**Background**

Our disk array takes two identical plug-in power supplies, which also carry the fans that cool its drives. Operators replace a failed one while the array runs, often alone and from a trolley. We need that module: a hot-swap mains power supply with built-in fans.

**Goals**

- Deliver 12 V at 80 A continuously, so that either module carries the array alone.
- Run from 100 to 240 V, 50/60 Hz; lose no more than 170 W at full load.
- Draw at least 25 l/s from the drives, at up to 40 °C, and keep drawing if its own converter or any one fan motor fails.
- Swap without tools: at most 4 kg, a release force of at most 25 N, and no release while the mains plug is in.
- Withstand a 100 N pull on the handle, latched or free.
- Secure the cord; switch to standby and show status at the front.

**Constraints**

- Bay: 168.5 to 169 mm wide and 108.5 to 109 mm high, 3 mm narrower on the right from 110 mm behind its mouth. Two catch slots in its top wall start 5.5 mm behind the mouth.
- Midplane: board 335 mm behind the mouth. Its connector takes eight 30 A blades and 16 pins, centred 104.5 mm from the module's left side and 14 mm above its underside, mating 326 mm behind the mouth.
- Nothing stands more than 40 mm in front of the mouth.
- Mains cords end in IEC 60320 C13.
- IEC 62368-1; a 12 mm finger reaches nothing live. Class A emissions. Indoor, dry.
- 40,000 a year, at a factory cost of 110 euros or less.

We are a power-supply maker with board assembly, test and burn-in. Die casters, machinists, moulders, press shops, extruders, platers, spring makers, wire benders, cable houses and component distributors supply us.

---

**Air sets the front**

The array needs 80 A. I size for 90 A, 1080 W, so a module carrying everything alone isn't at its limit. The fans take another 48 W, 4 A, so the converter must make 94 A.

I expect about 150 W of loss. At a 15 K rise that needs 150 / (1.2 × 1005 × 15) = 8.3 l/s, so the drives' 25 l/s governs the fans. The case can be 167.5 wide and 107.5 high. Two 80 mm frames fit side by side with 1 mm between them. Three 60 mm frames need 180 mm and don't fit; two of them have only 56% of the frame area. Above the 80s there remain 24 mm under the lid, just enough for the mains inlet, lamps and switch.

Fans at the nose would collide with the output plug, which stands 7.6 to 20.6 mm above the underside. So they go behind the face and pull: air enters the nose and two vent fields in the cover, crosses the electronics and leaves at the front.

A stopped single-rotor fan is an open hole through which its neighbour sucks air back. A flap would cure that, but it is another moving piece. I buy counter-rotating fans, 56 mm long, with two motors each. They run from the shared 12 V bus, so they outlive their own converter.

The face is pierced with 5.4 mm hexagons at 6.4 mm pitch, about 71% open within the field. The webs are 1 mm, one sheet thickness, which the punch needs. The nose has 5 mm cells and the cover 4.5 mm.

**A case that opens from above**

Steel or aluminium? Aluminium saves about a kilogram, but its oxide makes poor earth joints and its threads are weaker. Galvanised steel off the coil needs no paint, which serves the cost. The outer skin is about 0.19 m² after piercing, so going from 1 to 1.5 mm adds 0.19 × 0.5 × 7.85 = 0.75 kg and takes a 3.6 kg module past 4 kg. I use 1 mm everywhere, with 1 mm inside bend radii and reliefs at flange ends.

A closed tube with end caps would be stiff, but the board would have to go in blind. Instead the housing is one sheet: face and both side walls. The base carries the nose and is riveted in. The cover slides 3.5 mm toward the face, so three tabs hook under the right wall's rim while a skirt lies inside the left wall. Seven countersunk M3 screws hold it. They run in extruded collars, which give 2 mm of thread in 1 mm sheet. At 40,000 a year progressive dies pay for the housing, base and fan plates; the cover is blanked and formed, then pierced in a second die.

Two phosphor bronze finger strips, 0.05 mm thick, bond the case to the bay. They stand 2.1 mm proud of the top and the right wall. With 1 to 1.5 mm of gap they are pressed down 0.6 to 1.1 mm of their 2.8 mm height. The other two sides have no strips; they rely on the strips pushing the case against the bay.

**Seating, holding, letting go**

A cam lever would help to seat the plug, but it needs pivots, cams and a spring. The cost aim settles it: a fixed handle and a spring latch. The handle is 6 mm mild steel rod, its legs 70 mm apart between centres. Taken as simply supported, 100 N at its middle gives 100 × 70 / 4 = 1750 N mm, over 21.2 mm³: 83 MPa. A standoff ties the face to the fan plate close to the left leg, and the same screw holds the cord strap.

The latch is a hardened stainless leaf, 15.4 × 1.2 mm, riveted under the cover. Two teeth rise 3 mm through slots; their rear ramps ride in under the bay's edge and their upright fronts block withdrawal. With a 1.5 mm bay gap, 1.5 mm of tooth still engages. A pull passes through one hollow rivet of 3.52 mm²: 100 / 3.52 = 28 MPa. I estimate 16 N at the thumb to sink the teeth. The thumb is 95 mm from the leaf's root, so the stress there is 16 × 95 / 3.7 = 410 MPa, under a third of this steel's yield at 50 HRC, roughly 1350 MPa. A notch in the face stops the leaf at about half of yield. The orange PC-ABS grip is moulded over its end.

A wing on the leaf reaches over the mains inlet, so a plugged cord stops the leaf going down. It can't suit every cord: heads up to 22.5 mm high go in, and I count on blocking only from 20 mm upward.

**Ninety amps to the midplane**

Cables from board to plug would add joints at 90 A. I solder the plug to the end of the main board and screw it through the board to the base, so the base takes the mating force. Four blades carry 12 V, 120 A between them, and four ground blades lead them by 1.5 mm. Two tinned copper bars relieve the board: 94 / (2 × 14) = 3.4 A/mm² along the bar and 4.7 in its 10 mm legs.

Diodes at the output would drop some 0.5 V, 47 W at 94 A, over a quarter of the loss allowed. So the rectifiers are synchronous transistors, fed by a resonant half bridge behind a boost stage. Those transistors, and a switch to part a shorted converter from the bus, aren't in the model yet.

The rectifier and four power devices share one extruded aluminium heat sink, 124 mm long. At 100 V it carries 21 + 22 + 7 + 4 + 4 = 58 W. At an estimated 0.6 K/W that is 35 K above the air. Spring clips hold the four devices, so their insulating pads need no holes.

The board lifts out with the cover off. It moves 21.5 mm toward the fans, which takes the plug clear of the nose's top flange. The space behind the fans allows that and also holds the leads.

**Putting it together**

Fans go between fan plate and bulkhead. The housing gets its earth stud, side fingers and handle, then the fan box rises in from below and is riveted. Strap, lamp board, switch with its guard, inlet and cord label follow. The base is riveted in, the finished board lowered and screwed, and the leads laid in slit grommets. The cover arrives with latch, fingers and insulating film, slides forward and is screwed.

The price of rivets is that a worn fan or bent handle means drilling. Operators swap whole modules, so I accept it.

**Against the brief**

- 80 A: conductors sized for 90 A plus fans; to be tested.
- Mains range: the low end needs a 15 A cord; to be tested. At 100 V and 94 A it draws (1128 + 150) / 100 = 12.8 A, above the inlet's 10 A IEC rating but within its UL rating of 15 A. A 10 A cord fits too and would overheat, so modules for 100 to 127 V mains come with a 15 A cord in the box, and every module has a label left of the inlet, 60 × 16 mm, that calls for it. Nothing but the label keeps a 10 A cord out. That hazard stays open: the buyer must be asked to allow a C20 inlet for low mains. Whether the inlet is approved for 12.8 A where UL's rating doesn't count is still to be checked.
- Loss: estimated 150 W against 170; to be tested. The buyer must say whether the fans' 48 W count too; 198 W would be a miss.
- Air: the fans are rated 47 l/s each in free air. Flow in the array, and with one motor or the converter dead, is to be tested, as are temperatures in 40 °C air.
- Mass: 3.6 kg as drawn against 4; whether the missing parts stay under 0.4 kg has to be worked out.
- No tools: met by thumb latch and handle. Release force: estimated 16 N against 25; to be tested.
- No release with the plug in: missed for cord heads under 20 mm; heads over 22.5 mm don't fit. Before release, the wing must give way to an interlock that lets every C13 head in and blocks the latch while one is there. It has to act at the inlet's mouth, which every plug fills whatever its head; its slide or lever, its travel and the thumb's force have to be worked out. The model still has the wing and lacks the interlock.
- 100 N pull: the rod at 83 MPa and the latch rivet at 28 in shear hold, as mild steel yields at 235 and some 135; the pierced face and the latched module are to be tested.
- Standby switch and three lamps: met, all on the face. Cord: strapped near the inlet; the strap's hold is to be tested.
- Bay: met, 167.5 × 107.5 mm in 168.5 × 108.5, stepped in at 108 mm, before 110. Midplane: met, the plug centred at 104.5 and 14.1 mm and mating at 326; the rearmost point, a tab on the nose, is 328.5 mm back, the board 335. Inlet: missed for tall heads until the interlock is in.
- Front projection: met, 34.7 mm of 40, at the grip.
- Finger access: met at the vents, whose cells are 5.4 mm at most against a 12 mm finger. The output plug's mouth, 10.6 mm high, and the inlet just after unplugging are to be tested. Insulation: to be tested. Emissions: the model lacks a mains filter, which must be added, then tested.
- Dry indoor use: met; nothing seals against dust or water.
- 40,000 a year: the stamped and moulded pieces suit it; assembly time is still to be worked out.
- Cost: not costed; suppliers' quotes must be summed against 110 euros before release. Precoated sheet, one thickness, rivets, catalogue fans and the simple latch serve it.

design.py (build123d, millimetres) builds the pieces and their assembly, and ends with product, the parts list, where each made piece names the folder of its shop programs. Its other words: bodies: what moves as one, the first standing still; joins: how the copies of a body hold; joints: a tree, each at 0 in the pose drawn; holds_by: the pair that keeps a setting, or hand, or load; stops: copies that meet at the end of a range; cables: drawn only; order: each copy with the way it comes from, and how far; show: about six seconds of the product at work; part_of: the larger machine; limbs: a latch, tab or flap that bends as part of its piece; yearly: how many are made in a year; spec: the ratings, loads, sizes and flows of such a product; tools: tool points with their payload. Part 1 of 2:

FILE: design.py
"""Hot-swap 1080 W power and cooling module. x runs across the face, y from the face to the nose."""
from math import cos, dist, radians, sin, tan

from build123d import *


W, H, L, T = 167.5, 107.5, 320, 1  # one sheet thickness throughout, which is also the radius of the bends
TOP, PLAY = H - T, 0.1
STEP, STEP_Y = 3, 105  # the right wall steps in, which keys the module to its bay
REAR_W = W - STEP
RIGHT_END, HEEL_Z, HEEL_R = 327.5, 12.5, 7.5
MID_Y = 55  # middle of the laps and of the shielding strips
LAP_IN, LAP_OUT, LAP_H, LAP_R, LAP_GAP = 12.5, 45.5, 14, 2, 0.5
RIM, LIP = 6, 10  # turned-in edges, and the wider ones that take screws
TIE_X = (52, 72)  # the face's edges are notched where the die's carrier is cut off
FACE_TABS, SIDE_TAB = [(4, 51, RIM - T), (73, 81.5, LIP), (134.5, 163.5, LIP)], 12  # from, to, depth
FOOT_GAP = (TIE_X[0], 88)  # the stay passes here on its way in
WALL_RIMS = [(W, 12, 101), (REAR_W, 111, 305)]
EDGE_TABS, EDGE_TAB, EDGE_NOTCH = [(W, 73), (REAR_W, 157), (REAR_W, 259.5)], (4.5, 6.3), (10.5, 3.5)
HOOK, SLIDE = (3, 3.5), 3.5  # the cover slides toward the face, and each tab hooks under the rim and behind the wall
SKIRT = (24, 300, 7)  # from, to, depth: the cover's left edge turns down inside the wall
INSET = T + PLAY
CORNER_SLOT = (3.2, 90, 97)
REAR_FLANGE = (110, 315, 25)  # from, to, height
NOSE_EAR, NOSE_TAB = (27.5, 13), (17.5, 142.5)
KEY_X, KEY_H, KEY_L = 149.5, 14, 9.5  # a keying tab at the nose

# Rivets (DIN 7337 B) and screws. In sheet the M3 screws run in drawn collars, at 0.4 N m; their locking patch is left off
RIVET_D, RIVET_HOLE, RIVET_HEAD, RIVET_CONE, RIVET_BORE = 3.2, 3.3, 5.8, 120, 2.4
PLATE_RIVETS = [(y, z) for y in (13.5, 96) for z in (22, 72.5)]  # evenly placed
LAP_RIVETS = [(MID_Y + s * 29, 8.5) for s in (-1, 1)]
REAR_RIVETS = [(115, 19), (312, 14), (312, 100)]
SPARE_HOLES, SPARE_D = [(115, 84), (168, 7.5), (168, 99.5)], 3
M3, M3_CLEAR, M3_HEAD, M3_SINK, COLLAR = 3, 3.4, 5.5, 4, 1
FACE_SCREWS = [(5.5, 15), (77, 5.5), (152.5, 5.5)]
NOSE_SCREWS = [(39, 313), (132.5, 313)]

# Vents: across flats, pitch, row pitch
GRILLE, GRILLE_ROWS, GRILLE_Z = (5.4, 6.4, 5.55), 13, 43
GRILLES = [(41, 4, 78.5), (124, 85, 163.5)]  # middle, left edge, right edge
POST_LAND = 9
VENT, VENT_ROWS, VENT_CELLS, VENT_X, VENT_Y = (4.5, 5.5, 4.8), 18, 6, (51, 110), 104
INTAKE, INTAKE_ROWS, INTAKE_CELLS, INTAKE_Z = (5, 6, 5.2), 15, 26, 27

# Cover
RECESS = (19, 20, 2.5)  # floor of the recess that holds the inlet down, half of it on the cover
WINDOW, WINDOW_AT, PROBE_AT = (9.5, 17.5), (117, 280), (117, 256)
LINER, LINER_T = (80, 155, 195, 300), 0.5

# Shielding strips: 2.8 high and 2.1 proud, so the bay takes 20 to 40% of their height
HOOK_PITCH, TOP_HOOKS, SIDE_HOOKS = 9.5, 16, 10
SLOT, SLOT_OFF, CHANNEL_W, CHANNEL_H = (5.2, 1.5), 4.9, 13.5, 0.7
FOIL, SLIT, SPINE, PRELOAD = 0.05, 0.5, 3.2, 0.05
ARCH = [(1.4, 2.8), (4.5, 0.6), (4.5, -T - FOIL / 2), (3.5, -T - FOIL / 2)]  # half the section
ARCH_R, HOOK_R, ARCH_FREE = 1.6, 0.3, 2  # the arch is bent further than it sits, so its feet press on the sheet

# Face fittings
HANDLE_D, HANDLE_X, HANDLE_SPAN, HANDLE_Z, HANDLE_OUT, HANDLE_R, HANDLE_TAP = 6, 88, 70, 53, 31, 9.5, 7  # thread
POSTS = [(HANDLE_X, HANDLE_Z), (HANDLE_X + HANDLE_SPAN, HANDLE_Z)]
INLET_X, INLET_Z, INLET_FLANGE, INLET_BODY = 98, 93, (31, 24, 3), (27.3, 20, 19)
C14_RECESS, C14_PIN = (24.25, 16.3, 18), (2, 4)  # IEC 60320 C14
C14_PINS = [(-7, 0, 2), (7, 0, 2), (0, -3, -2)]  # neutral, line, earth: x, tip, z
CORD_LABEL, LABEL_T = (14, 74, 85, 101), 0.2  # left, right, bottom, top: on the blank part of the face beside the inlet
SWITCH_X, SWITCH_Z, SWITCH_CUT, BEZEL = 154, 93.5, (13.6, 9.2), (15, 10.5, 1.5)  # on and standby; the cord isolates the mains
GUARD, GUARD_WALL, GUARD_FLOOR, ROCKER_TURN = (23.2, 17, 8.5), 1.3, 2, 24
BARB = (0.6, 4)  # the switch's barbs pass through notches in the guard
ROCKER_AT = (SWITCH_X, -GUARD_FLOOR - 0.4, SWITCH_Z)
LAMP_X, LAMP_Y, LAMP_Z, LAMP_D, LAMP_LEGS = [120.5 + 6.25 * i for i in range(3)], 1.5, 91, 3, 2.54
STRAP_X, STRAP_Z, STRAP_W, STRAP_T, STRAP_R, STRAP_TAIL = 82.5, 73, 12.5, 1.5, 10, 16.5
STAY, STAY_L, EYELET_D = (STRAP_X, 60), 5, 4.2  # a standoff on the fan plate takes the strap's screw and the handle's pull

# Latch: 7 N lift it off the cover, 16 N sink the teeth, and it meets its stop at half the leaf's yield
LEAF_X, LEAF_W, LEAF_T, LEAF_R = 124.7, 15.4, 1.2, 1.8
LEAF_RIVET, LEAF_PILOT = (LEAF_X, MID_Y + 15), (LEAF_X, MID_Y - 15)  # a pin in the pilot holes lines the leaf up for riveting
LEAF_END, LEAF_ROOT, BRIDGE, BRIDGE_DROP = 87.5, 67, 10.3, 2.5  # the leaf dips under the shielding channel
LEAF_FREE = 3  # degrees of preload against the cover
JOGS = [(-7, 1, 30), (-13.6, 6.2, 75)]  # y, drop, angle; the first is shallow so that a cord's head 22.5 high passes
WING_X, WING_Y = 107.5, (-11.5, -4.5)  # a cord's head of 20 or more under the wing blocks the release
TOOTH_Y, TOOTH_SPAN, TOOTH_FLAT, TOOTH_H, TOOTH_SLOT = (6, 14.5), 16.2, 2.5, 3, (3, 10.5)
NOTCH_Z = 100
TONGUE_W, TONGUE_L, TONGUE_HOLE = 9, 13, 3.5  # the grip is moulded through the hole
GRIP_X, GRIP_Y, GRIP_Z = 126.5, -17.2, TOP - LEAF_T / 2 - sum(drop for _, drop, _ in JOGS)
GRIP_W, GRIP_L, GRIP_LOW, GRIP_NECK, GRIP_PAD = 14, 17.5, 3.4, 3, 5.5

# Fans: 80 frame, holes 71.5 apart. Each has two motors, so no opening runs backward when one stops
FAN, FAN_L, FAN_HOLES, FAN_BORE, HUB = 80, 56, 71.5, 76, 38
FAN_X, FAN_Y, FAN_Z = [W / 2 + s * 40.5 for s in (-1, 1)], T + STAY_L + T, 42.5
FAN_MID, BULKHEAD_Y, FAN_TOP = FAN_Y + FAN_L / 2, FAN_Y + FAN_L, FAN_Z + FAN / 2
FAN_FLANGE, FAN_BOSS, FAN_FLOAT = 4, (7.5, 10), 1  # slots in the bulkhead take up the fans' length tolerance
FAN_SCREWS = [(x + a * FAN_HOLES / 2, FAN_Z + b * FAN_HOLES / 2) for x in FAN_X for a in (-1, 1) for b in (-1, 1)]
FAN_SCREW, FAN_HEAD, FAN_SINK, IMPELLER_L = 5, 6.5, 5.1, 22
PLATE_FLANGE, GUARD_BAR = 38, 2
EAR_X, LAMP_SCREWS, DRIVER_HOLE = (135.5, 143.5), [(139.5, 87), (139.5, 95)], 6
LAMP_BOARD = (117, 144, 83, 99)
GROMMETS, GROMMET_D, LEAD_SLOT = [(45, 94), (INLET_X, 94)], 12, 6  # 12 V side, mains: the leads are laid in from above
STUD_AT = (40, 93)  # on the left wall

# Main board and what stands on it. With the cover off it slides toward the fans and lifts out
PCB, STANDOFF, STANDOFF_D, SCREW_HOLE, WIRE_HOLE = 1.6, 6, 4.2, 3.2, 2.15
BOARD, DECK = (5, 158, 104, 317), STANDOFF + PCB
BOARD_SCREWS = [(153.5, 108.5), (58, 164), (18, 208), (9.5, 108.5), (86, 108.5), (153.5, 217), (9.5, 312.5)]
PLUG, BLADE_PITCH, PLUG_AT = (75, 22, 13), 6.35, (104.5, 315)
PLUG_EARS, PLUG_EAR = [(-34, -12.5), (34, -12.5)], 7  # screwed through the board to the base
PLUG_SCREWS = [(PLUG_AT[0] + x, PLUG_AT[1] + y) for x, y in PLUG_EARS]
STANDOFFS = BOARD_SCREWS + PLUG_SCREWS
BLADES = [-15 + BLADE_PITCH * i for i in range(8)]
PINS = [-28.5 + 2.54 * i for i in range(4)]
BAR_T, BAR_H, BAR_LEG, BAR_FOOT, BAR_SPAN, BAR_LIFT = 2, 14, 10, 12, 50, 3  # 3.4 A a mm2 at 94 A
BARS = [(132.5, 265), (149, 265)]
MAINS_PADS, LEAD_SOCKETS = [(137, 133), (139, 149.5)], [(x, 108) for x in (28, 68, 44, 53.5)]  # line, neutral; fans, lamps, switch
FUSE_AT, FUSE_HOLE = (120.3, 133), 2.7  # the holder of the 15 A fuse in the line
LAMP_SOCKET, SOCKET_H = (LAMP_X[1] - 1, LAMP_Z - 3.8), 6
CARD, CARD_PINS, CARD_PINS_Z, HEADER = (28, 24), 8, 4, 2.5

# Heat sink, earthed through its bracket, whose arms take up the scatter in height. At 100 V and full load it carries 58 W
# (the rectifier 21); with one fan out, 0.6 K/W and air at 45 C keep every junction under 125 C
SINK_X, SINK_Y, SINK_L, SINK_FEET, SINK_SCREWS = 52.5, 169, 124, (173.5, 288), (192.5, 287.5)
SPINE_T, FIN_T, FIN_REACH, FIN_PITCH, FIRST_FIN, SPACER, SINK_TAP = 6, 1.6, 13, 6, 26, 6, 10
BRACKET_W, BRACKET_FLOOR, BRACKET_STEP, BRACKET_END, WASHER_T = 12, 26, 4, 6, 0.8
BRACKET_Y = sum(SINK_SCREWS) / 2
BRACKET_SCREWS = [BRACKET_Y - 5, BRACKET_Y + 5]
SINK_Z, SINK_TOP = DECK + SPACER, TOP - T - BRACKET_STEP
FEET = [(SINK_X, y) for y in SINK_FEET]
TO247, PAD_T, PAD_MARGIN, BODY_Z, HOLE_Z = (15.9, 5, 21), 0.3, 4, 3, 18  # the pads have no hole
BRIDGE_Y, BRIDGE_T, SENSOR_Y, SENSOR_T = 191, 3.6, 281, 2  # the rectifier's insulated body sits on thermal grease
CLIP_Y, CLIP_Z, CLIP_SPAN, CLIP_W, CLIP_T, CLIP_R = {-1: 233, 1: 238}, 15, 36, 10, 0.8, 1.2  # left and right
CLIP_FLOOR, CLIP_RISE, CLIP_FREE = 10, 7.6, 6  # each arm presses with 50 N
TAIL = PCB + 1.5
LEADS = {  # x, y and diameter of each lead
    "transformer": [(-16.5, y, 1.6) for y in (8, -8)] + [(16.5, y + k, 2.6) for y in (-14, 0, 14) for k in (-4, 0, 4)],
    "standby": [(x, -7, 0.7) for x in (7.5, 2.5, -2.5, -7.5)] + [(x, 7, 0.7) for x in (-4, 4)],
    "gate": [(x, -7, 0.7) for x in (-6.2, -3, 3, 6.2)] + [(x, 7, 0.7) for x in (-3, 3)],
    "current": [(x, -7, 1.2) for x in (3, -3)] + [(x, 7, 0.7) for x in (-3, 3)],
    "choke": [(6, -8, 1.6), (-6, 8, 1.6)],
    "capacitor": [(-5, 0, 1.7), (5, 0, 1.7)],
    "mosfet": [(x, 0, 1.2) for x in (-5.45, 0, 5.45)],
    "diode": [(x, 0, 1.2) for x in (-5.45, 5.45)],
    "bridge": [(5.08 * (i - 1.5), 0, 1.2) for i in range(4)],
    "sensor": [(x, 0, 0.8) for x in (-1.27, 1.27)],
    "header": [(2.54 * (i - (CARD_PINS - 1) / 2), 0, 0.7) for i in range(CARD_PINS)],
    "plug": [(x, y, 1.3) for x in BLADES for y in (-8, -5, -2)] + [(x, -9 + 2.54 * j, 0.6) for x in PINS for j in range(4)],
}
DEVICE_OFF = SPINE_T / 2 + PAD_T + TO247[1] / 2
SOLDERED = {  # kind, x, y, turn
    "T1": ("transformer", 108.5, 240, 0), "T2": ("gate", 72, 273.5, 0), "T3": ("standby", 37, 273.5, 0), "T4": ("current", 88, 273.5, 0),
    "L2": ("choke", 83, 182, 90), "C6": ("capacitor", 113, 190, 0), "C7": ("capacitor", 140, 173, 0),
    **{ref: (kind, SINK_X + side * DEVICE_OFF, CLIP_Y[side] + end * CLIP_SPAN / 2, 90 * side)
       for ref, kind, side, end in (("Q1", "mosfet", -1, -1), ("D2", "diode", -1, 1), ("Q2", "mosfet", 1, 1), ("Q3", "mosfet", 1, -1))},
    "D1": ("bridge", SINK_X - (SPINE_T + BRIDGE_T) / 2, BRIDGE_Y, -90), "R26": ("sensor", SINK_X + (SPINE_T + SENSOR_T) / 2, SENSOR_Y, 90),
    "J3": ("header", 33, 217, -90), "J4": ("plug", *PLUG_AT, 0),
}

X, Y, Z = Vector(1, 0, 0), Vector(0, 1, 0), Vector(0, 0, 1)
CUT, UP = Mode.SUBTRACT, (Align.CENTER, Align.CENTER, Align.MIN)


def block(x, y, z, mode=Mode.ADD):
    """A box between limits."""
    with Locations((min(x), min(y), min(z))):
        Box(*[abs(b - a) for a, b in (x, y, z)], align=Align.MIN, mode=mode)


def about(middle, size):
    return middle - size / 2, middle + size / 2


def rod(at, way, d, length, mode=Mode.ADD):
    with Locations(Plane(at, z_dir=way)):
        Cylinder(d / 2, length, align=UP, mode=mode)


def section(path, t, radius):
    """Bent sheet, seen along its bends: the middle line with its inside radii, thickened."""
    with BuildSketch() as sketch:
        with BuildLine():
            FilletPolyline(*path, radius=[r + t / 2 for r in radius] if isinstance(radius, list) else radius + t / 2)
        trace(line_width=t)
    return sketch.sketch


def flange(corner, toward, parent, width, length, t=T, r=T, relief=0.5):
    """A flange and its reliefs. corner: middle of the outer corner; parent: the way into the sheet that it leaves."""
    plane = Plane(corner, x_dir=toward, z_dir=toward.cross(parent))
    with Locations(plane):
        block((0, t), (0, r + t + relief * t), about(0, width + 2 * t), CUT)
    extrude(plane * section([(t / 2, r + 2 * t), (t / 2, t / 2), (length, t / 2)], t, r), width / 2, plane.z_dir, both=True)


def dent(plane, length, width, r, depth):
    """An emboss with walls at 45 degrees, sunk into the sheet whose outer face is the plane."""
    with BuildSketch() as rim:
        RectangleRounded(length + 2 * depth, width + 2 * depth, r + depth)
    with BuildSketch() as floor:
        RectangleRounded(length, width, r)
    for lower, mode in ((T, Mode.ADD), (0, CUT)):
        loft([plane.offset(-lower) * rim.face(), plane.offset(-lower - depth) * floor.face()], ruled=True, mode=mode)


def channel_size(hooks):
    return (hooks - 1) * HOOK_PITCH + SLOT[0] + 3, CHANNEL_W, 0.75, CHANNEL_H


def hook_slots(hooks):
    with BuildSketch() as slots:
        with GridLocations(HOOK_PITCH, 2 * SLOT_OFF, hooks, 2):
            Rectangle(*SLOT)
    return slots.faces()


def countersink(at, way, head, hole, t=T, cone=90):
    rod(at, way, hole, t, CUT)
    with Locations(Plane(at, z_dir=way)):
        Cone(head / 2, hole / 2, (head - hole) / 2 / tan(radians(cone / 2)), align=UP, mode=CUT)


def collar(at, way):
    """An extruded hole, tapped M3."""
    rod(at, way, M3 + T, T + COLLAR)
    rod(at, way, M3, T + COLLAR, CUT)


def cells(vent, x, y, counts):
    """Middles of staggered rows of hexagons, from the row at y upward."""
    return [(x + (i - (n - 1) / 2) * vent[1], y + row * vent[2]) for row, n in enumerate(counts) for i in range(n)]


def honeycomb(vent, places, left, right):
    """Hexagons at the places, clipped to the field's left and right edge."""
    with BuildSketch() as cell:
        RegularPolygon(vent[0] / 2, 6, major_radius=False, rotation=30)
    field = Pos((left + right) / 2, 0) * Face.make_rect(right - left, 2 * L)
    whole = [(x, Pos(x, y) * cell.face()) for x, y in places]
    return [face if left <= x - vent[0] / 2 and x + vent[0] / 2 <= right else (face & field).face() for x, face in whole]


def pierce(plane, faces):
    extrude([plane * face for face in faces], 3 * T, -plane.z_dir, clean=False, mode=CUT)


def both_walls(places, inset=0):
    """Where holes lie in the two side walls, with the way inward."""
    return [(Vector(x, y, z) + way * inset, way) for y, z in places for x, way in ((0, X), (W if y < STEP_Y else REAR_W, -X))]


SIDE_SEAT, TOP_SEAT = Plane((W, MID_Y, H / 2), x_dir=Z, z_dir=X), Plane((W / 2, MID_Y, H))


def make_housing():
    with BuildPart() as housing:
        m = T / 2
        extrude(section([(m, L), (m, m), (W - m, m), (W - m, STEP_Y), (REAR_W - m, STEP_Y + STEP), (REAR_W - m, RIGHT_END)], T, T), TOP, Z)
        block((REAR_W - T, REAR_W), (L + 2, RIGHT_END), (0, HEEL_Z), CUT)
        fillet(housing.edges().filter_by(Axis.X).filter_by_position(Axis.Y, L + 1, L + 3).sort_by(Axis.Z)[0], HEEL_R)
        with BuildSketch(Plane.YZ):
            with Locations([(MID_Y + s * (LAP_IN + LAP_OUT) / 2, 0) for s in (-1, 1)]):
                RectangleRounded(LAP_OUT - LAP_IN + 2 * LAP_GAP, 2 * (LAP_H + LAP_GAP), LAP_R + LAP_GAP)
            with Locations((MID_Y, 0)):
                Rectangle(2 * LAP_IN, 2 * (2 * T + LAP_GAP))
        extrude(amount=W, dir=X, mode=CUT)
        for x, start, end in WALL_RIMS:
            flange((x, (start + end) / 2, TOP), -X, -Z, end - start, RIM)
        for x, y in EDGE_TABS:
            start = y - EDGE_TAB[0] / 2 - 2 * PLAY
            block((x - RIM, x), (start, start + EDGE_NOTCH[0]), (H - EDGE_NOTCH[1], H), CUT)
        block((W - 2 * T, W), (0, CORNER_SLOT[0]), CORNER_SLOT[1:], CUT)
        for left, right, depth in FACE_TABS:
            flange(((left + right) / 2, 0, TOP), Y, -Z, right - left, depth)
        flange((0, FACE_SCREWS[0][1], TOP), X, -Z, SIDE_TAB, LIP)
        for left, right in ((4 * T, FOOT_GAP[0]), (FOOT_GAP[1], W - 4 * T)):
            flange(((left + right) / 2, 0, 0), Y, Z, right - left, RIM)
        block(TIE_X, (0, T), (TOP - 1.5, TOP), CUT)
        block(about(INLET_X, INLET_BODY[0] + 2 * PLAY), (0, T), (INLET_Z - INLET_BODY[1] / 2, TOP), CUT)
        block(about(LEAF_X, LEAF_W + T), (0, T), (NOTCH_Z, TOP), CUT)
        block(about(SWITCH_X, SWITCH_CUT[0]), (0, T), about(SWITCH_Z, SWITCH_CUT[1]), CUT)
        dent(SIDE_SEAT, *channel_size(SIDE_HOOKS))
        pierce(SIDE_SEAT, hook_slots(SIDE_HOOKS))
        for x, y in FACE_SCREWS:
            collar((x, y, TOP), -Z)
        for at, way in both_walls(PLATE_RIVETS + REAR_RIVETS):
            countersink(at, way, RIVET_HEAD, RIVET_HOLE, cone=RIVET_CONE)
        for y, z in SPARE_HOLES:
            rod((REAR_W, y, z), -X, SPARE_D, T, CUT)
        rod((0, *STUD_AT), X, 4, T, CUT)
        for x, z, d in [(*p, M3_CLEAR) for p in [*POSTS, STAY]] + [(x, LAMP_Z, LAMP_D + 0.6) for x in LAMP_X]:
            rod((x, 0, z), Y, d, T, CUT)
        counts = [min(10 + min(row, GRILLE_ROWS - 1 - row), 12 + row % 2) for row in range(GRILLE_ROWS)]
        holes = []
        for middle, left, right in GRILLES:
            places = cells(GRILLE, middle, GRILLE_Z - GRILLE_ROWS // 2 * GRILLE[2], counts)
            places = [(x, z) for x, z in places if all(dist((x, z), post) > POST_LAND for post in [*POSTS, STAY])]
            holes += honeycomb(GRILLE, places, left, right)
        pierce(Plane.XZ.offset(T), holes)
    return housing.part

def make_base():
    with BuildPart() as base:
        left, right = 3 * T, REAR_W - 3 * T
        start, end, height = REAR_FLANGE
        block((FOOT_GAP[0] + T, FOOT_GAP[1] - T), (T + 2 * PLAY, RIM + T), (0, T))
        block((INSET, W - INSET), (RIM + 2 * PLAY, STEP_Y - 1), (0, T))
        block((INSET, REAR_W - INSET), (STEP_Y - 1, start), (0, T))
        block((left, right), (start, L - 2 * T), (0, T))
        for side, way in ((0, X), (W, -X)):
            flange((side, MID_Y, 0), Z, way, 2 * LAP_OUT, LAP_H)
        block((0, W), about(MID_Y, 2 * LAP_IN), (2 * T, LAP_H), CUT)
        fillet(base.edges().filter_by(Axis.X).group_by(Axis.Z)[-1], LAP_R)
        flange(((left + right) / 2, L, 0), Z, -Y, right - left, TOP)
        for side, way in ((T, X), (REAR_W - T, -X)):
            flange((side, (start + end) / 2, 0), Z, way, end - start, height)
            flange((side, L, (NOSE_EAR[0] + TOP) / 2), -Y, way, TOP - NOSE_EAR[0], NOSE_EAR[1])
        flange((sum(NOSE_TAB) / 2, L, TOP), -Y, -Z, NOSE_TAB[1] - NOSE_TAB[0], NOSE_EAR[1])
        block((KEY_X - T, KEY_X + KEY_L - T / 2), (L - T, L), (TOP - KEY_H - T, TOP), CUT)
        flange((KEY_X, L - T, TOP - KEY_H / 2), Y, -X, KEY_H, KEY_L)
        block(about(PLUG_AT[0], PLUG[0] + 1), (L - T, L), (DECK - 0.5, DECK + PLUG[2] + 0.5), CUT)
        for x, y in NOSE_SCREWS:
            collar((x, y, TOP), -Z)
        for at, way in both_walls(LAP_RIVETS):
            countersink(at, way, RIVET_HEAD, RIVET_HOLE, cone=RIVET_CONE)
        for at, way in both_walls(REAR_RIVETS, T):
            rod(at, way, RIVET_HOLE, T, CUT)
        rod((REAR_W - T, *SPARE_HOLES[1]), -X, SPARE_D, T, CUT)
        for x, y in STANDOFFS:
            rod((x, y, 0), Z, STANDOFF_D, T, CUT)
        places = cells(INTAKE, REAR_W / 2, INTAKE_Z, [INTAKE_CELLS - row % 2 for row in range(INTAKE_ROWS)])
        places = [(x, z) for x, z in places if x < KEY_X - 8 or z < TOP - KEY_H - 5]
        pierce(Plane.XZ.offset(2 * T - L), honeycomb(INTAKE, places, 0, W))
    return base.part

def tab_ends(y):
    """From the tip of the hook to the back of its tab."""
    return y - EDGE_TAB[0] / 2 - HOOK[0], y + EDGE_TAB[0] / 2


def cover_pressing(front):
    """The cover as formed, before it is pierced; its front edge lies at y = front."""
    with BuildPart() as cover:
        with BuildSketch(Plane.XY.offset(TOP)) as outline:
            Polygon((0, front), (W, front), (W, STEP_Y), (REAR_W, STEP_Y + STEP), (REAR_W, L), (0, L), align=None)
            fillet(outline.vertices(), 2)
        extrude(amount=T)
        dent(Plane((INLET_X, 0, H)), *RECESS, TOP - INLET_Z - INLET_BODY[1] / 2)
        block((0, W), (-L, front), (0, H), CUT)
        dent(TOP_SEAT, *channel_size(TOP_HOOKS))
        start, end, depth = SKIRT
        block((0, INSET), (start - T, end + T), (TOP, H), CUT)
        flange((INSET, (start + end) / 2, H), -Z, X, end - start, depth)
        for x, y in EDGE_TABS:
            tip, back = tab_ends(y)
            block((x - INSET - 2.5 * T, x), (tip - T, back + SLIDE), (TOP, H), CUT)
            block((x - INSET - 3 * T, x - INSET), about(y, EDGE_TAB[0]), (TOP, H))
            flange((x - INSET, y, H), -Z, -X, *EDGE_TAB)
            block((x - INSET - T, x - INSET), (tip, back), (H - EDGE_TAB[1], H - EDGE_TAB[1] + HOOK[1]))
        for x, y in FACE_SCREWS + NOSE_SCREWS + [(SINK_X, y) for y in SINK_SCREWS]:
            countersink((x, y, H), -Z, M3_HEAD, M3_SINK)
        countersink((*LEAF_RIVET, H), -Z, RIVET_HEAD, RIVET_HOLE, cone=RIVET_CONE)
    return cover.part


def cover_openings():
    with BuildSketch() as openings:
        with Locations([(LEAF_X + s * (TOOTH_SPAN / 2 - LEAF_T), sum(TOOTH_Y) / 2) for s in (-1, 1)]):
            Rectangle(*TOOTH_SLOT)
        with Locations(WINDOW_AT):
            RectangleRounded(*WINDOW, 0.5)
        with Locations(PROBE_AT, LEAF_PILOT):
            Circle(SPARE_D / 2)
    counts, width = [VENT_CELLS + row % 2 for row in range(VENT_ROWS)], (VENT_CELLS - 1) * VENT[1] + VENT[0]
    return openings.faces() + [face for x in VENT_X for face in honeycomb(VENT, cells(VENT, x, VENT_Y, counts), *about(x, width))]


def make_cover():
    with BuildPart() as cover:
        add(cover_pressing(2 * PLAY))
        pierce(TOP_SEAT, hook_slots(TOP_HOOKS))
        pierce(Plane.XY.offset(H + T), cover_openings())
    return cover.part


def fan_wall(y, screw_face, way):
    """A plate across the case from y, flanged toward the nose; the fans' screws enter at screw_face and point the given way."""
    block((3 * T, W - 3 * T), (y, y + T), (T, FAN_TOP))
    for side, inward in ((T, X), (W - T, -X)):
        flange((side, y, (2 * T + FAN_TOP) / 2), Y, inward, FAN_TOP - 2 * T, PLATE_FLANGE)
    for x, z in FAN_SCREWS:
        countersink((x, screw_face, z), way, FAN_HEAD, FAN_SINK)


def make_fan_plate():
    with BuildPart() as plate:
        block(EAR_X, (FAN_Y - T, FAN_Y), (FAN_TOP, LAMP_BOARD[3]))
        fan_wall(FAN_Y - T, FAN_Y - T, Y)
        for x in FAN_X:
            rod((x, FAN_Y, FAN_Z), -Y, FAN_BORE, T, CUT)
        for at, inward in both_walls(PLATE_RIVETS + LAP_RIVETS, T):
            rod(at, inward, RIVET_HOLE, T, CUT)
        for x, z in LAMP_SCREWS:
            collar((x, FAN_Y, z), -Y)
        rod((STAY[0], FAN_Y, STAY[1]), -Y, STANDOFF_D, T, CUT)
    return plate.part


def make_bulkhead():
    """Carries the fans' inlet ends, guards their blades, and stops air from running back over them."""
    with BuildPart() as plate:
        across = (BULKHEAD_Y, BULKHEAD_Y + T)
        block((INSET, W - INSET), across, (FAN_TOP, H - SKIRT[2] - T))
        block((4 * T, W - 4 * T), across, (FAN_TOP, TOP - INSET))
        fan_wall(BULKHEAD_Y, BULKHEAD_Y + T, -Y)
        with BuildSketch(Plane.XZ.offset(-BULKHEAD_Y)), Locations([(x, FAN_Z) for x in FAN_X]):
            ring = (FAN_BORE + HUB) / 4
            Circle(FAN_BORE / 2)
            Circle(ring + GUARD_BAR / 2, mode=CUT)
            Circle(ring - GUARD_BAR / 2)
            Circle(HUB / 2, mode=CUT)
            for turn in (-45, 45):
                Rectangle(FAN, GUARD_BAR, rotation=turn, mode=CUT)
        extrude(amount=T, dir=Y, mode=CUT)
        block(about(LEAF_X, LEAF_W + 2 * T), across, (TOP - BRIDGE_DROP - LEAF_T - T, TOP), CUT)
        for x, z in GROMMETS:
            rod((x, BULKHEAD_Y, z), Y, GROMMET_D, T, CUT)
            block(about(x, LEAD_SLOT), across, (z, TOP), CUT)
        for x, z in LAMP_SCREWS:
            rod((x, BULKHEAD_Y, z), Y, DRIVER_HOLE, T, CUT)
        with BuildSketch(Plane.YZ), Locations([at for at in PLATE_RIVETS + LAP_RIVETS if at[0] > FAN_MID]):
            SlotCenterToCenter(FAN_FLOAT, RIVET_HOLE)
        extrude(amount=W, dir=X, mode=CUT)
    return plate.part


def leaf_path():
    """The leaf's middle line in y and z, from its tail to its tongue."""
    z = TOP - LEAF_T / 2
    dip = [(BRIDGE, z), (BRIDGE - BRIDGE_DROP, z - BRIDGE_DROP)]
    path = [(LEAF_END, z), *[(MID_Y + a, b) for a, b in dip], *[(MID_Y - a, b) for a, b in dip[::-1]]]
    for y, drop, angle in JOGS:
        path += [(y, z), (y - drop / tan(radians(angle)), z - drop)]
        z -= drop
    return path + [(GRIP_Y - TONGUE_L, z)]


def make_latch():
    with BuildPart() as latch:
        extrude(Plane.YZ * section(leaf_path(), LEAF_T, LEAF_R), W, X)
        left, right = about(LEAF_X, LEAF_W)
        neck, (a, b) = 2 * GRIP_X - right, about(GRIP_X, TONGUE_W)
        with BuildSketch() as outline:
            Polygon((right, LEAF_END), (left, LEAF_END), (left, WING_Y[1]), (WING_X, WING_Y[1]), (WING_X, WING_Y[0]),
                    (neck, WING_Y[0]), (neck, GRIP_Y), (a, GRIP_Y), (a, GRIP_Y - TONGUE_L), (b, GRIP_Y - TONGUE_L),
                    (b, GRIP_Y), (right, GRIP_Y), align=None)
            fillet([v for v in outline.vertices() if v.X < neck - 1 or not GRIP_Y - 1 < v.Y < 0], 1)
        extrude(amount=H, dir=Z, mode=Mode.INTERSECT)
        for side, way in zip(about(LEAF_X, TOOTH_SPAN), (X, -X)):
            flange((side, sum(TOOTH_Y) / 2, TOP - LEAF_T), Z, way, TOOTH_Y[1] - TOOTH_Y[0], LEAF_T + T + TOOTH_H, LEAF_T, LEAF_R, 0)
        with BuildSketch(Plane.YZ):
            Polygon((TOOTH_Y[0] + TOOTH_FLAT, H + TOOTH_H), (TOOTH_Y[1], H + 2 * PLAY), (TOOTH_Y[1], H + TOOTH_H), align=None)
        extrude(amount=W, dir=X, mode=CUT)
        for at, d in ((LEAF_RIVET, RIVET_HOLE), (LEAF_PILOT, SPARE_D), ((GRIP_X, GRIP_Y - TONGUE_L / 2), TONGUE_HOLE)):
            rod((*at, 0), Z, d, H, CUT)
    return latch.part


def grip_body():
    with BuildPart() as grip:
        lean = (GRIP_LOW + GRIP_PAD) * tan(radians(1.5))
        with BuildSketch(Plane.YZ) as side:
            Polygon((0, -GRIP_LOW), (0, 0), (-lean, GRIP_NECK), (-5.2, GRIP_NECK), (-7.5, GRIP_PAD), (lean - GRIP_L, GRIP_PAD),
                    (-GRIP_L, -GRIP_LOW), align=None)
            fillet(side.vertices().group_by(Axis.Y)[-1].sort_by(Axis.X)[0], 5)
            fillet(side.vertices().filter_by_position(Axis.X, -7.6, -5), 2)
        extrude(amount=GRIP_W, both=True)
        with BuildSketch(Plane.XZ):
            with Locations((0, -GRIP_LOW)):
                Trapezoid(GRIP_W, GRIP_PAD + GRIP_LOW + 1, 88.5, align=(Align.CENTER, Align.MIN))
        extrude(amount=GRIP_L, mode=Mode.INTERSECT)
        fillet([e for e in grip.edges() if abs(e.center().X) > 6 and e.center().Z > 0.1 - GRIP_LOW and e.center().Y < -1], 1.2)
        with Locations((0, -10.8, GRIP_PAD + 14.5)):
            Sphere(15, rotation=(90, 0, 0), mode=CUT)
    return grip.part


def make_grip():
    with BuildPart() as grip:
        add(grip_body())
        add(Pos(-GRIP_X, -GRIP_Y, -GRIP_Z) * make_latch(), mode=CUT)
    return grip.part


def make_guard():
    with BuildPart() as guard:
        with BuildSketch():
            RectangleRounded(*GUARD[:2], 1.8)
        extrude(amount=GUARD[2], taper=1)
        with BuildSketch(Plane.XY.offset(GUARD_FLOOR)):
            RectangleRounded(*[size - 2.4 * GUARD_WALL for size in GUARD[:2]], 0.4)
        extrude(amount=GUARD[2], taper=-1, mode=CUT)
        fillet(guard.edges().group_by(Axis.Z)[1], 0.3)
        Box(*SWITCH_CUT, GUARD_FLOOR, align=UP, mode=CUT)
        Box(SWITCH_CUT[0] + 2 * BARB[0], BARB[1] + 4 * PLAY, GUARD_FLOOR, align=UP, mode=CUT)
    return guard.part


def make_handle():
    with BuildPart() as handle:
        with BuildLine() as path:
            FilletPolyline((0, 0), (0, -HANDLE_OUT), (HANDLE_SPAN, -HANDLE_OUT), (HANDLE_SPAN, 0), radius=HANDLE_R)
        with BuildSketch(Plane.XZ):
            Circle(HANDLE_D / 2)
        sweep(path=path.line)
        for x in (0, HANDLE_SPAN):
            rod((x, 0, 0), -Y, M3, HANDLE_TAP, CUT)
    return handle.part


def fingers(hooks):
    """A slit arch; every second finger runs on through the slots and hooks under the sheet, and the others press on it."""
    with BuildPart() as strip:
        pitch, radii = HOOK_PITCH / 2, [ARCH_R, HOOK_R, HOOK_R]
        path = [(-u, w) for u, w in ARCH[::-1]] + ARCH
        extrude(Plane.YZ * section(path, FOIL, radii[::-1] + radii), ((2 * hooks - 1) * pitch - SLIT) / 2, X, both=True)
        with GridLocations(pitch, SPINE + 4, 2 * hooks - 2, 2):
            Box(SLIT, 4, 8, mode=CUT)
        with Locations((0, 0, -PRELOAD)), GridLocations(HOOK_PITCH, 0, hooks - 1, 1):
            Box(pitch, 10, 2, align=(Align.CENTER, Align.CENTER, Align.MAX), mode=CUT)
    return strip.part


def make_top_fingers():
    return fingers(TOP_HOOKS)


def make_side_fingers():
    return fingers(SIDE_HOOKS)


def film(limits, holes, d):
    with BuildPart() as sheet:
        block(limits[:2], limits[2:], (0, LINER_T))
        fillet(sheet.edges().filter_by(Axis.Z), 2)
        for x, y in holes:
            rod((x, y, 0), Z, d, LINER_T, CUT)
    return sheet.part


def make_insulator():
    return film((BOARD[0] - 1, BOARD[1] + 1, BOARD[2] - 2, BOARD[3] + 1), STANDOFFS, STANDOFF_D + 0.3)


def make_cover_liner():
    return film(LINER, [PROBE_AT], 4)


def sink_section():
    with BuildSketch() as profile:
        Rectangle(SPINE_T, SINK_TOP - SINK_Z, align=(Align.CENTER, Align.MIN))
        with Locations([(0, z) for z in range(FIRST_FIN, int(SINK_TOP - SINK_Z), FIN_PITCH)]):
            Rectangle(SPINE_T + 2 * FIN_REACH, FIN_T)
        fillet(profile.vertices(), 0.5)
    return profile.sketch


def sink_holes():
    """Mouth, way and depth of each M3 thread: feet, bracket, clips, rectifier and thermistor."""
    ends = [(y, 0, Z) for y in SINK_FEET] + [(y, SINK_TOP - SINK_Z, -Z) for y in BRACKET_SCREWS]
    sides = [(y, CLIP_Z) for y in CLIP_Y.values()] + [(BRIDGE_Y, HOLE_Z), (SENSOR_Y, HOLE_Z)]
    return [((0, y - SINK_Y, z), way, SINK_TAP) for y, z, way in ends] + [((-SPINE_T / 2, y - SINK_Y, z - SPACER), X, SPINE_T + 1) for y, z in sides]


def make_main_sink():
    with BuildPart() as sink:
        extrude(Plane.XZ * sink_section(), SINK_L, Y)
        for at, way, depth in sink_holes():
            rod(at, way, M3, depth, CUT)
    return sink.part


def make_sink_bracket():
    """Its floor is screwed to the heat sink; its two arms lie under the cover and take that one's screws."""
    with BuildPart() as bracket:
        arm = [(BRACKET_FLOOR / 2, T / 2), (BRACKET_FLOOR / 2 + BRACKET_STEP, T / 2 + BRACKET_STEP),
               (SINK_SCREWS[1] - BRACKET_Y + BRACKET_END, T / 2 + BRACKET_STEP)]
        extrude(Plane.YZ * section([(-u, w) for u, w in arm[::-1]] + arm, T, T), BRACKET_W / 2, X, both=True)
        ends = bracket.edges().filter_by(Axis.Z).group_by(Axis.Y)
        fillet(ends[0] + ends[-1], 2)
        for y in SINK_SCREWS:
            collar((0, y - BRACKET_Y, T + BRACKET_STEP), -Z)
        for y in BRACKET_SCREWS:
            rod((0, y - BRACKET_Y, 0), Z, M3_CLEAR, T, CUT)
    return bracket.part


def make_device_clip():
    """Screwed to the heat sink between two devices; each arm presses one of them onto its pad."""
    with BuildPart() as clip:
        press = PAD_T + TO247[1] + CLIP_T / 2 - PLAY
        arm = [(CLIP_FLOOR / 2, CLIP_T / 2), (CLIP_FLOOR / 2, CLIP_RISE), (CLIP_SPAN / 2, press), (CLIP_SPAN / 2 + 3, press + 1.5)]
        extrude(Plane.YZ * section([(-u, w) for u, w in arm[::-1]] + arm, CLIP_T, CLIP_R), CLIP_W / 2, X, both=True)
        rod((0, 0, 0), Z, M3_CLEAR, CLIP_T, CUT)
    return clip.part


def make_bus_bar():
    """Lies flat here; its two legs stand in slots of the board."""
    with BuildPart() as bar:
        with BuildSketch() as outline:
            with Locations((0, BAR_LIFT + BAR_H / 2)):
                Rectangle(BAR_SPAN + BAR_FOOT, BAR_H)
            with Locations([(s * BAR_SPAN / 2, 0) for s in (-1, 1)]):
                Rectangle(BAR_FOOT, BAR_LIFT, align=(Align.CENTER, Align.MIN))
                Rectangle(BAR_LEG, 2 * TAIL)
            fillet(outline.vertices().group_by(Axis.Y)[-1] + outline.vertices().group_by(Axis.Y)[0], 1)
        extrude(amount=BAR_T)
    return bar.part


def leads_on_board(ref):
    kind, x, y, turn = SOLDERED[ref]
    c, s = cos(radians(turn)), sin(radians(turn))
    return [(x + a * c - b * s, y + a * s + b * c, d) for a, b, d in LEADS[kind]]


def bare_board(limits, holes, slots=()):
    with BuildPart() as board:
        with BuildSketch():
            with Locations((limits[0], limits[2])):
                Rectangle(limits[1] - limits[0], limits[3] - limits[2], align=Align.MIN)
            for d in {hole[2] for hole in holes}:
                with Locations([hole[:2] for hole in holes if hole[2] == d]):
                    Circle(d / 2, mode=CUT)
            for at in slots:
                with Locations(at):
                    SlotCenterToCenter(BAR_LEG, BAR_T + 0.3, rotation=90, mode=CUT)
        extrude(amount=PCB)
    return board.part


def make_main_board():
    holes = [(x, y, d + 0.3) for ref in SOLDERED for x, y, d in leads_on_board(ref)]
    slots = [(x, y + s * BAR_SPAN / 2) for x, y in BARS for s in (-1, 1)]
    holes += [(*at, SCREW_HOLE) for at in STANDOFFS + FEET] + [(*at, WIRE_HOLE) for at in MAINS_PADS] + [(*FUSE_AT, FUSE_HOLE)]
    return bare_board(BOARD, holes, slots)


def make_control_card():
    return bare_board((*about(0, CARD[0]), 0, CARD[1]), [(x, CARD_PINS_Z, d + 0.3) for x, _, d in LEADS["header"]])

def make_lamp_board():
    """Its parts face the nose, so its x runs against the case's."""
    holes = [(-x + s * LAMP_LEGS / 2, LAMP_Z, 0.9) for x in LAMP_X for s in (-1, 1)]
    return bare_board((-LAMP_BOARD[1], -LAMP_BOARD[0], *LAMP_BOARD[2:]), holes + [(-x, z, SCREW_HOLE) for x, z in LAMP_SCREWS])


# Bought parts

def leads(kind, top=1):
    add([Pos(x, y, -TAIL) * Solid.make_cylinder(d / 2, TAIL + top) for x, y, d in LEADS[kind]])


def make_transformer(kind, width, depth, height):
    with BuildPart() as part:
        Box(width, depth, 0.12 * height, align=UP)
        Box(0.45 * width, depth, height, align=UP)
        rod((0, 0, 0.2 * height), Z, 0.92 * min(width, depth), 0.65 * height)
        leads(kind)
    return part.part


def make_choke():
    with BuildPart() as choke:
        rod((0, -10, 20), Y, 36, 20)
        rod((0, -10, 20), Y, 12, 20, CUT)
        fillet(choke.edges().filter_by(GeomType.CIRCLE), 4)
        Box(24, 20, 3.5, align=UP)
        leads("choke")
    return choke.part


def make_capacitor():
    with BuildPart() as can:
        Cylinder(15, 50, align=UP)
        fillet(can.edges().filter_by(GeomType.CIRCLE), 1)
        leads("capacitor")
    return can.part


def make_device(kind, width, thick, height, screwed=False):
    """An upright part on the heat sink."""
    with BuildPart() as device:
        block(about(0, width), about(0, thick), (BODY_Z, BODY_Z + height))
        if screwed:
            rod((0, -thick / 2, HOLE_Z), Y, M3_CLEAR, thick, CUT)
        leads(kind, BODY_Z + 1)
    return device.part


def make_pad():
    with BuildPart() as pad:
        block(about(0, TO247[0] + 2 * PAD_MARGIN), (TO247[1] / 2, TO247[1] / 2 + PAD_T), (1, BODY_Z + TO247[2] + PAD_MARGIN))
    return pad.part


def make_header():
    with BuildPart() as header:
        Box(CARD_PINS * 2.54, HEADER, HEADER, align=UP)
        leads("header", CARD_PINS_Z + 0.5)
        for x, _, d in LEADS["header"]:
            rod((x, 0, CARD_PINS_Z), -Y, d - 0.1, HEADER / 2 + PCB + 1)
    return header.part

def make_plug():
    """Guide funnels lead, then the ground blades, the 12 V blades, and the signal pins last."""
    with BuildPart() as plug:
        Box(*PLUG, align=UP)
        mouth = PLUG[1] / 2
        block((PINS[0] - 2, BLADES[-1] + 2), (mouth - 10, mouth), (1.2, PLUG[2] - 1.2), CUT)
        for s in (-1, 1):
            countersink((s * (PLUG[0] / 2 - 3.2), mouth, PLUG[2] / 2), -Y, 5.6, 3, 12)
        for x, y in PLUG_EARS:
            block(about(x, PLUG_EAR), (y - PLUG_EAR / 2, -mouth), (0, PLUG[2]))
            rod((x, y, 0), Z, SCREW_HOLE, PLUG[2], CUT)
        for i, x in enumerate(BLADES):
            block(about(x, 1.6), (mouth - 10, mouth - (1 if i > 3 else 2.5)), (2.5, PLUG[2] - 2.5))
        with Locations([(x, mouth - 7, PLUG[2] / 2 + 2.54 * (j - 1.5)) for x in PINS for j in range(4)]):
            Box(0.64, 6, 0.64)
        leads("plug")
    return plug.part


def make_fan():
    """A frame with open corners, which leave room behind the wall rivets."""
    with BuildPart() as fan:
        for end in (Plane.XY.offset(-FAN_L / 2), Plane.YX.offset(-FAN_L / 2)):
            with BuildSketch(end):
                RectangleRounded(FAN, FAN, 4)
            extrude(amount=FAN_FLANGE)
            with BuildSketch(end), GridLocations(FAN_HOLES, FAN_HOLES, 2, 2):
                Circle(FAN_BOSS[0] / 2)
            extrude(amount=FAN_BOSS[1])
        Cylinder(FAN / 2 - PLAY, FAN_L)
        Cylinder(FAN_BORE / 2, FAN_L, mode=CUT)
        with GridLocations(FAN_HOLES, FAN_HOLES, 2, 2):
            Cylinder(4.3 / 2, FAN_L, mode=CUT)
        with BuildSketch():
            Circle(HUB / 2)
            Rectangle(FAN_BORE + 1, 1.5)
            Rectangle(1.5, FAN_BORE + 1)
        extrude(amount=FAN_L / 2 - IMPELLER_L - 1.5, both=True)
        Cylinder(2, FAN_L - 12)
    return fan.part


def make_impeller(blades, twist):
    with BuildPart() as impeller:
        with BuildSketch(Plane.XY.offset(3), mode=Mode.PRIVATE) as root:
            with Locations((HUB / 2 - 1, 0)):
                Rectangle((FAN_BORE - HUB) / 2, 1.8, align=(Align.MIN, Align.CENTER))
        with PolarLocations(0, blades):
            add(Solid.extrude_linear_with_rotation(root.sketch.face(), (0, 0, 0), Z * (IMPELLER_L - 6), twist))
        Cylinder(HUB / 2, IMPELLER_L, align=UP)
        rod((0, 0, 0), Z, 4.1, IMPELLER_L - 4.5, CUT)
    return impeller.part


def make_inlet():
    """Slides down into the face's notch by its groove."""
    with BuildPart() as inlet:
        with BuildSketch(Plane.XZ):
            RectangleRounded(*INLET_FLANGE[:2], 1.2)
        extrude(amount=INLET_FLANGE[2])
        block(about(0, INLET_BODY[0]), (0, INLET_BODY[2]), about(0, INLET_BODY[1]))
        block(about(0, INLET_BODY[0] + 1.6), (T + PLAY, T + 2), about(0, INLET_BODY[1]))
        with BuildSketch(Plane.XZ.offset(INLET_FLANGE[2])) as mouth:
            Rectangle(*C14_RECESS[:2])
            chamfer(mouth.vertices().group_by(Axis.Y)[0], 4.5)
            fillet(mouth.vertices().group_by(Axis.Y)[-1], 1.5)
        extrude(amount=-C14_RECESS[2], mode=CUT)
        for x, _, z in C14_PINS:
            block(about(x, C14_PIN[0]), (0, INLET_BODY[2]), about(z, C14_PIN[1]), CUT)
    return inlet.part


def make_inlet_pin():
    with BuildPart() as pin:
        block(about(0, C14_PIN[0]), (0.5, 23), about(0, C14_PIN[1]))
        chamfer(pin.faces().sort_by(Axis.Y)[0].edges(), 0.5)
        block(about(0, 0.8), (23, 30), about(0, 4.8))
    return pin.part


def make_switch():
    with BuildPart() as switch:
        width, height = [size - 2 * PLAY for size in SWITCH_CUT]
        block(about(0, BEZEL[0]), (-GUARD_FLOOR - BEZEL[2], -GUARD_FLOOR), about(0, BEZEL[1]))
        block(about(0, width), (-GUARD_FLOOR, 12), about(0, height))
        with BuildSketch():
            Polygon((-width / 2 - BARB[0], T), (width / 2 + BARB[0], T), (width / 2, 5), (-width / 2, 5), align=None)
        extrude(amount=BARB[1] / 2, both=True)
        block(about(0, 11.6), (-5, 2), about(0, 7.4), CUT)
        rod((0, ROCKER_AT[1], -4), Z, 1.4, 8)
        for s in (-1, 1):
            block(about(s * 3, 0.8), (12, 19), about(0, 4.8))
    return switch.part


def make_rocker():
    with BuildPart() as rocker:
        with BuildSketch():
            Polygon((-5, 1), (-5.2, -1.3), (0, -2), (4.3, -4), (5.3, -0.5), (4.5, 1.5), align=None)
            Circle(0.75, mode=CUT)
        extrude(amount=3.5, both=True)
    return rocker.part


def make_lamp():
    with BuildPart() as lamp:
        Cylinder(LAMP_D / 2, 4.2, align=UP)
        fillet(lamp.edges().sort_by(Axis.Z)[-1], LAMP_D / 2 - 0.1)
        rod((0, 0, 0), -Z, 3.8, 1)
        for s in (-1, 1):
            rod((s * LAMP_LEGS / 2, 0, 0), -Z, 0.6, FAN_Y + PCB + 1 - LAMP_Y)
    return lamp.part


def make_strap():
    """Hook-and-loop tape: a tail on the face, and three turns rolled up."""
    with BuildPart() as strap:
        with BuildSketch(Plane.YZ):
            with BuildLine():
                edge = Line((-STRAP_T / 2, -STRAP_TAIL), (-STRAP_T / 2, 0))
                for half in range(6):
                    edge = JernArc(edge @ 1, edge % 1, STRAP_R - half * (STRAP_T + PLAY) / 2, 180)
            trace(line_width=STRAP_T)
        extrude(amount=STRAP_W / 2, both=True)
        rod((0, 0, STAY[1] - STRAP_Z), -Y, EYELET_D, STRAP_T, CUT)
    return strap.part


def make_cord_label():
    """Stuck on the face; its print is left off."""
    with BuildPart() as label:
        block(CORD_LABEL[:2], (-LABEL_T, 0), CORD_LABEL[2:])
        fillet(label.edges().filter_by(Axis.Y), 2)
    return label.part


def turned(*profile):
    with BuildPart() as part:
        with BuildSketch(Plane.XZ):
            Polygon(*profile, align=None)
        revolve(axis=Axis.Z)
    return part.part


def make_ring(outer, inner, height):
    return turned((inner / 2, 0), (outer / 2, 0), (outer / 2, height), (inner / 2, height))


def make_rivet(grip):
    bore, shank, head = RIVET_BORE / 2, RIVET_D / 2, RIVET_HEAD / 2
    sunk = (head - shank) / tan(radians(RIVET_CONE / 2))
    return turned((bore, 0), (head, 0), (shank, -sunk), (shank, -grip), (shank + 0.7, -grip), (shank, -grip - 1.5), (bore, -grip - 1.5))


def make_screw(d, length, head, rise, neck=None):
    """Cross-recessed; countersunk if it has a neck, else with a pan head."""
    with BuildPart() as screw:
        if neck:
            add(turned((0, 0), (head / 2, 0), (neck / 2, (neck - head) / 2), (d / 2, (neck - head) / 2), (d / 2, -length), (0, -length)))
        else:
            rod((0, 0, 0), Z, head, rise)
            fillet(screw.edges().sort_by(Axis.Z)[-1], rise / 2)
            rod((0, 0, 0), -Z, d, length)
        with BuildSketch(Plane.XZ, Plane.YZ):
            Polygon((-0.3 * head, rise), (-0.4, rise - 1.5), (0.4, rise - 1.5), (0.3 * head, rise), align=None)
        extrude(amount=0.35, both=True, mode=CUT)
    return screw.part


def make_nut(d, flats, height):
    with BuildPart() as nut:
        with BuildSketch():
            RegularPolygon(flats / 2, 6, major_radius=False)
            Circle(d / 2, mode=CUT)
        extrude(amount=height)
    return nut.part


def make_lug():
    with BuildPart() as lug:
        add(make_ring(8, 4.3, 0.8))
        block(about(0, 4), (3, 8), (0, 0.8))
        rod((0, 7, 1.9), Y, 3.6, 6)
    return lug.part


def make_grommet():
    """Slit, so that it goes round leads that have their plugs on."""
    with BuildPart() as grommet:
        r = GROMMET_D / 2
        add(turned((r - 2, -1.5), (r + 1, -1.5), (r + 1, 0), (r, 0), (r, T), (r + 1, T), (r + 1, T + 1.5), (r - 2, T + 1.5)))
        block((0, GROMMET_D), about(0, 0.3), about(0, GROMMET_D), CUT)
    return grommet.part


def facing(at, way):
    return Plane(at, z_dir=way).location


def on_board(ref):
    _, x, y, turn = SOLDERED[ref]
    return Location((x, y, DECK), (0, 0, turn))


def on_sink(side, y, z, out=0):
    """On a side of the heat sink's spine, facing away from it."""
    return Plane((SINK_X + side * (SPINE_T / 2 + out), y, DECK + z), x_dir=Z, z_dir=X * side).location


if __name__ == "__main__":
    fan, front_impeller, rear_impeller = make_fan(), make_impeller(5, 45), make_impeller(7, -35)
    screw = {length: make_screw(M3, length, 5.6, 2.4) for length in (6, 8, 10, 16, 20)}
    cover_screw, fan_screw = make_screw(M3, 5, M3_HEAD, 0, M3_SINK - 0.2), make_screw(FAN_SCREW, 10, FAN_HEAD, 0, FAN_SINK)
    rivet, leaf_rivet = make_rivet(2 * T), make_rivet(T + LEAF_T)
    standoff, spacer, washer = make_ring(STANDOFF_D, M3, STANDOFF), make_ring(6, SCREW_HOLE, SPACER), make_ring(6, SCREW_HOLE, WASHER_T)
    mosfet, pad, clip = make_device("mosfet", *TO247), make_pad(), make_device_clip()
    capacitor, bar, pin, lamp, grommet = make_capacitor(), make_bus_bar(), make_inlet_pin(), make_lamp(), make_grommet()
    hub_gap = FAN_L / 2 - IMPELLER_L - 1
    stud = Plane((T, *STUD_AT), x_dir=Z, z_dir=X)
    card = on_board("J3") * Plane.XZ.offset(HEADER / 2).location
    assembly = Compound(children=[
        Location() * make_housing(),  # Housing-1
        Location() * make_base(),  # Base-1
        Location() * make_cover(),  # Cover-1
        Location() * make_fan_plate(),  # Fan plate-1
        Location() * make_bulkhead(),  # Bulkhead-1
        Location() * make_latch(),  # Latch-1
        Location((GRIP_X, GRIP_Y, GRIP_Z)) * make_grip(),  # Grip-1
        Location((HANDLE_X, 0, HANDLE_Z)) * make_handle(),  # Handle-1
        TOP_SEAT.offset(-CHANNEL_H).location * make_top_fingers(),  # Top fingers-1
        SIDE_SEAT.offset(-CHANNEL_H).location * make_side_fingers(),  # Side fingers-1
        Location((SWITCH_X, 0, SWITCH_Z), (90, 0, 0)) * make_guard(),  # Switch guard-1
        Location((SWITCH_X, 0, SWITCH_Z)) * make_switch(),  # Switch-1
        Location(ROCKER_AT) * make_rocker(),  # Rocker-1
        Location((INLET_X, 0, INLET_Z)) * make_inlet(),  # Inlet-1
        *[Location((INLET_X + x, y, INLET_Z + z)) * pin for x, y, z in C14_PINS],  # Inlet pin
        Location((STRAP_X, 0, STRAP_Z)) * make_strap(),  # Cord strap-1
        Location() * make_cord_label(),  # Cord label-1
        facing((STAY[0], 0, STAY[1]), -Y) * make_ring(EYELET_D, SCREW_HOLE, STRAP_T),  # Strap eyelet-1
        facing((STAY[0], -STRAP_T, STAY[1]), -Y) * screw[8],  # Stay screw-1
        Plane((0, FAN_Y, 0), x_dir=-X, z_dir=Y).location * make_lamp_board(),  # Lamp board-1
        *[Location((x, LAMP_Y, LAMP_Z), (90, 0, 0)) * lamp for x in LAMP_X[::2]],  # Green lamp
        Location((LAMP_X[1], LAMP_Y, LAMP_Z), (90, 0, 0)) * lamp,  # Fault lamp-1
        *[Location((x, FAN_MID, FAN_Z), (90, 0, 0)) * fan for x in FAN_X],  # Fan
        *[facing((x, FAN_MID - hub_gap, FAN_Z), -Y) * front_impeller for x in FAN_X],  # Outlet impeller
        *[facing((x, FAN_MID + hub_gap, FAN_Z), Y) * rear_impeller for x in FAN_X],  # Inlet impeller
        *[facing((x, FAN_MID + s * (FAN_L / 2 + T), z), Y * s) * fan_screw for s in (-1, 1) for x, z in FAN_SCREWS],  # Fan screw
        *[facing((x, BULKHEAD_Y, z), Y) * grommet for x, z in GROMMETS],  # Grommet
        stud.offset(-T).location * turned((0, 0), (2, 0), (2, 10), (0, 10)),  # Earth stud-1
        stud.location * make_ring(8, 4.3, 1.2),  # Toothed washer-1
        stud.offset(1.2).location * make_lug(),  # Earth lug-1
        stud.offset(2).location * make_nut(4, 7, 3.2),  # Earth nut-1
        Location((0, 0, T)) * make_insulator(),  # Insulator-1
        Location((0, 0, TOP - LINER_T)) * make_cover_liner(),  # Cover liner-1
        *[Location((x, y, 0)) * standoff for x, y in STANDOFFS],  # Standoff
        facing((STAY[0], FAN_Y, STAY[1]), -Y) * standoff,  # Standoff-10
        Location((0, 0, STANDOFF)) * make_main_board(),  # Main board-1
        card * make_control_card(),  # Control card-1
        on_board("J3") * make_header(),  # Card header-1
        Location((SINK_X, SINK_Y, SINK_Z)) * make_main_sink(),  # Main heat sink-1
        Location((SINK_X, BRACKET_Y, SINK_TOP)) * make_sink_bracket(),  # Sink bracket-1
        *[Location((SINK_X, y, SINK_TOP + T)) * washer for y in BRACKET_SCREWS],  # Bracket washer
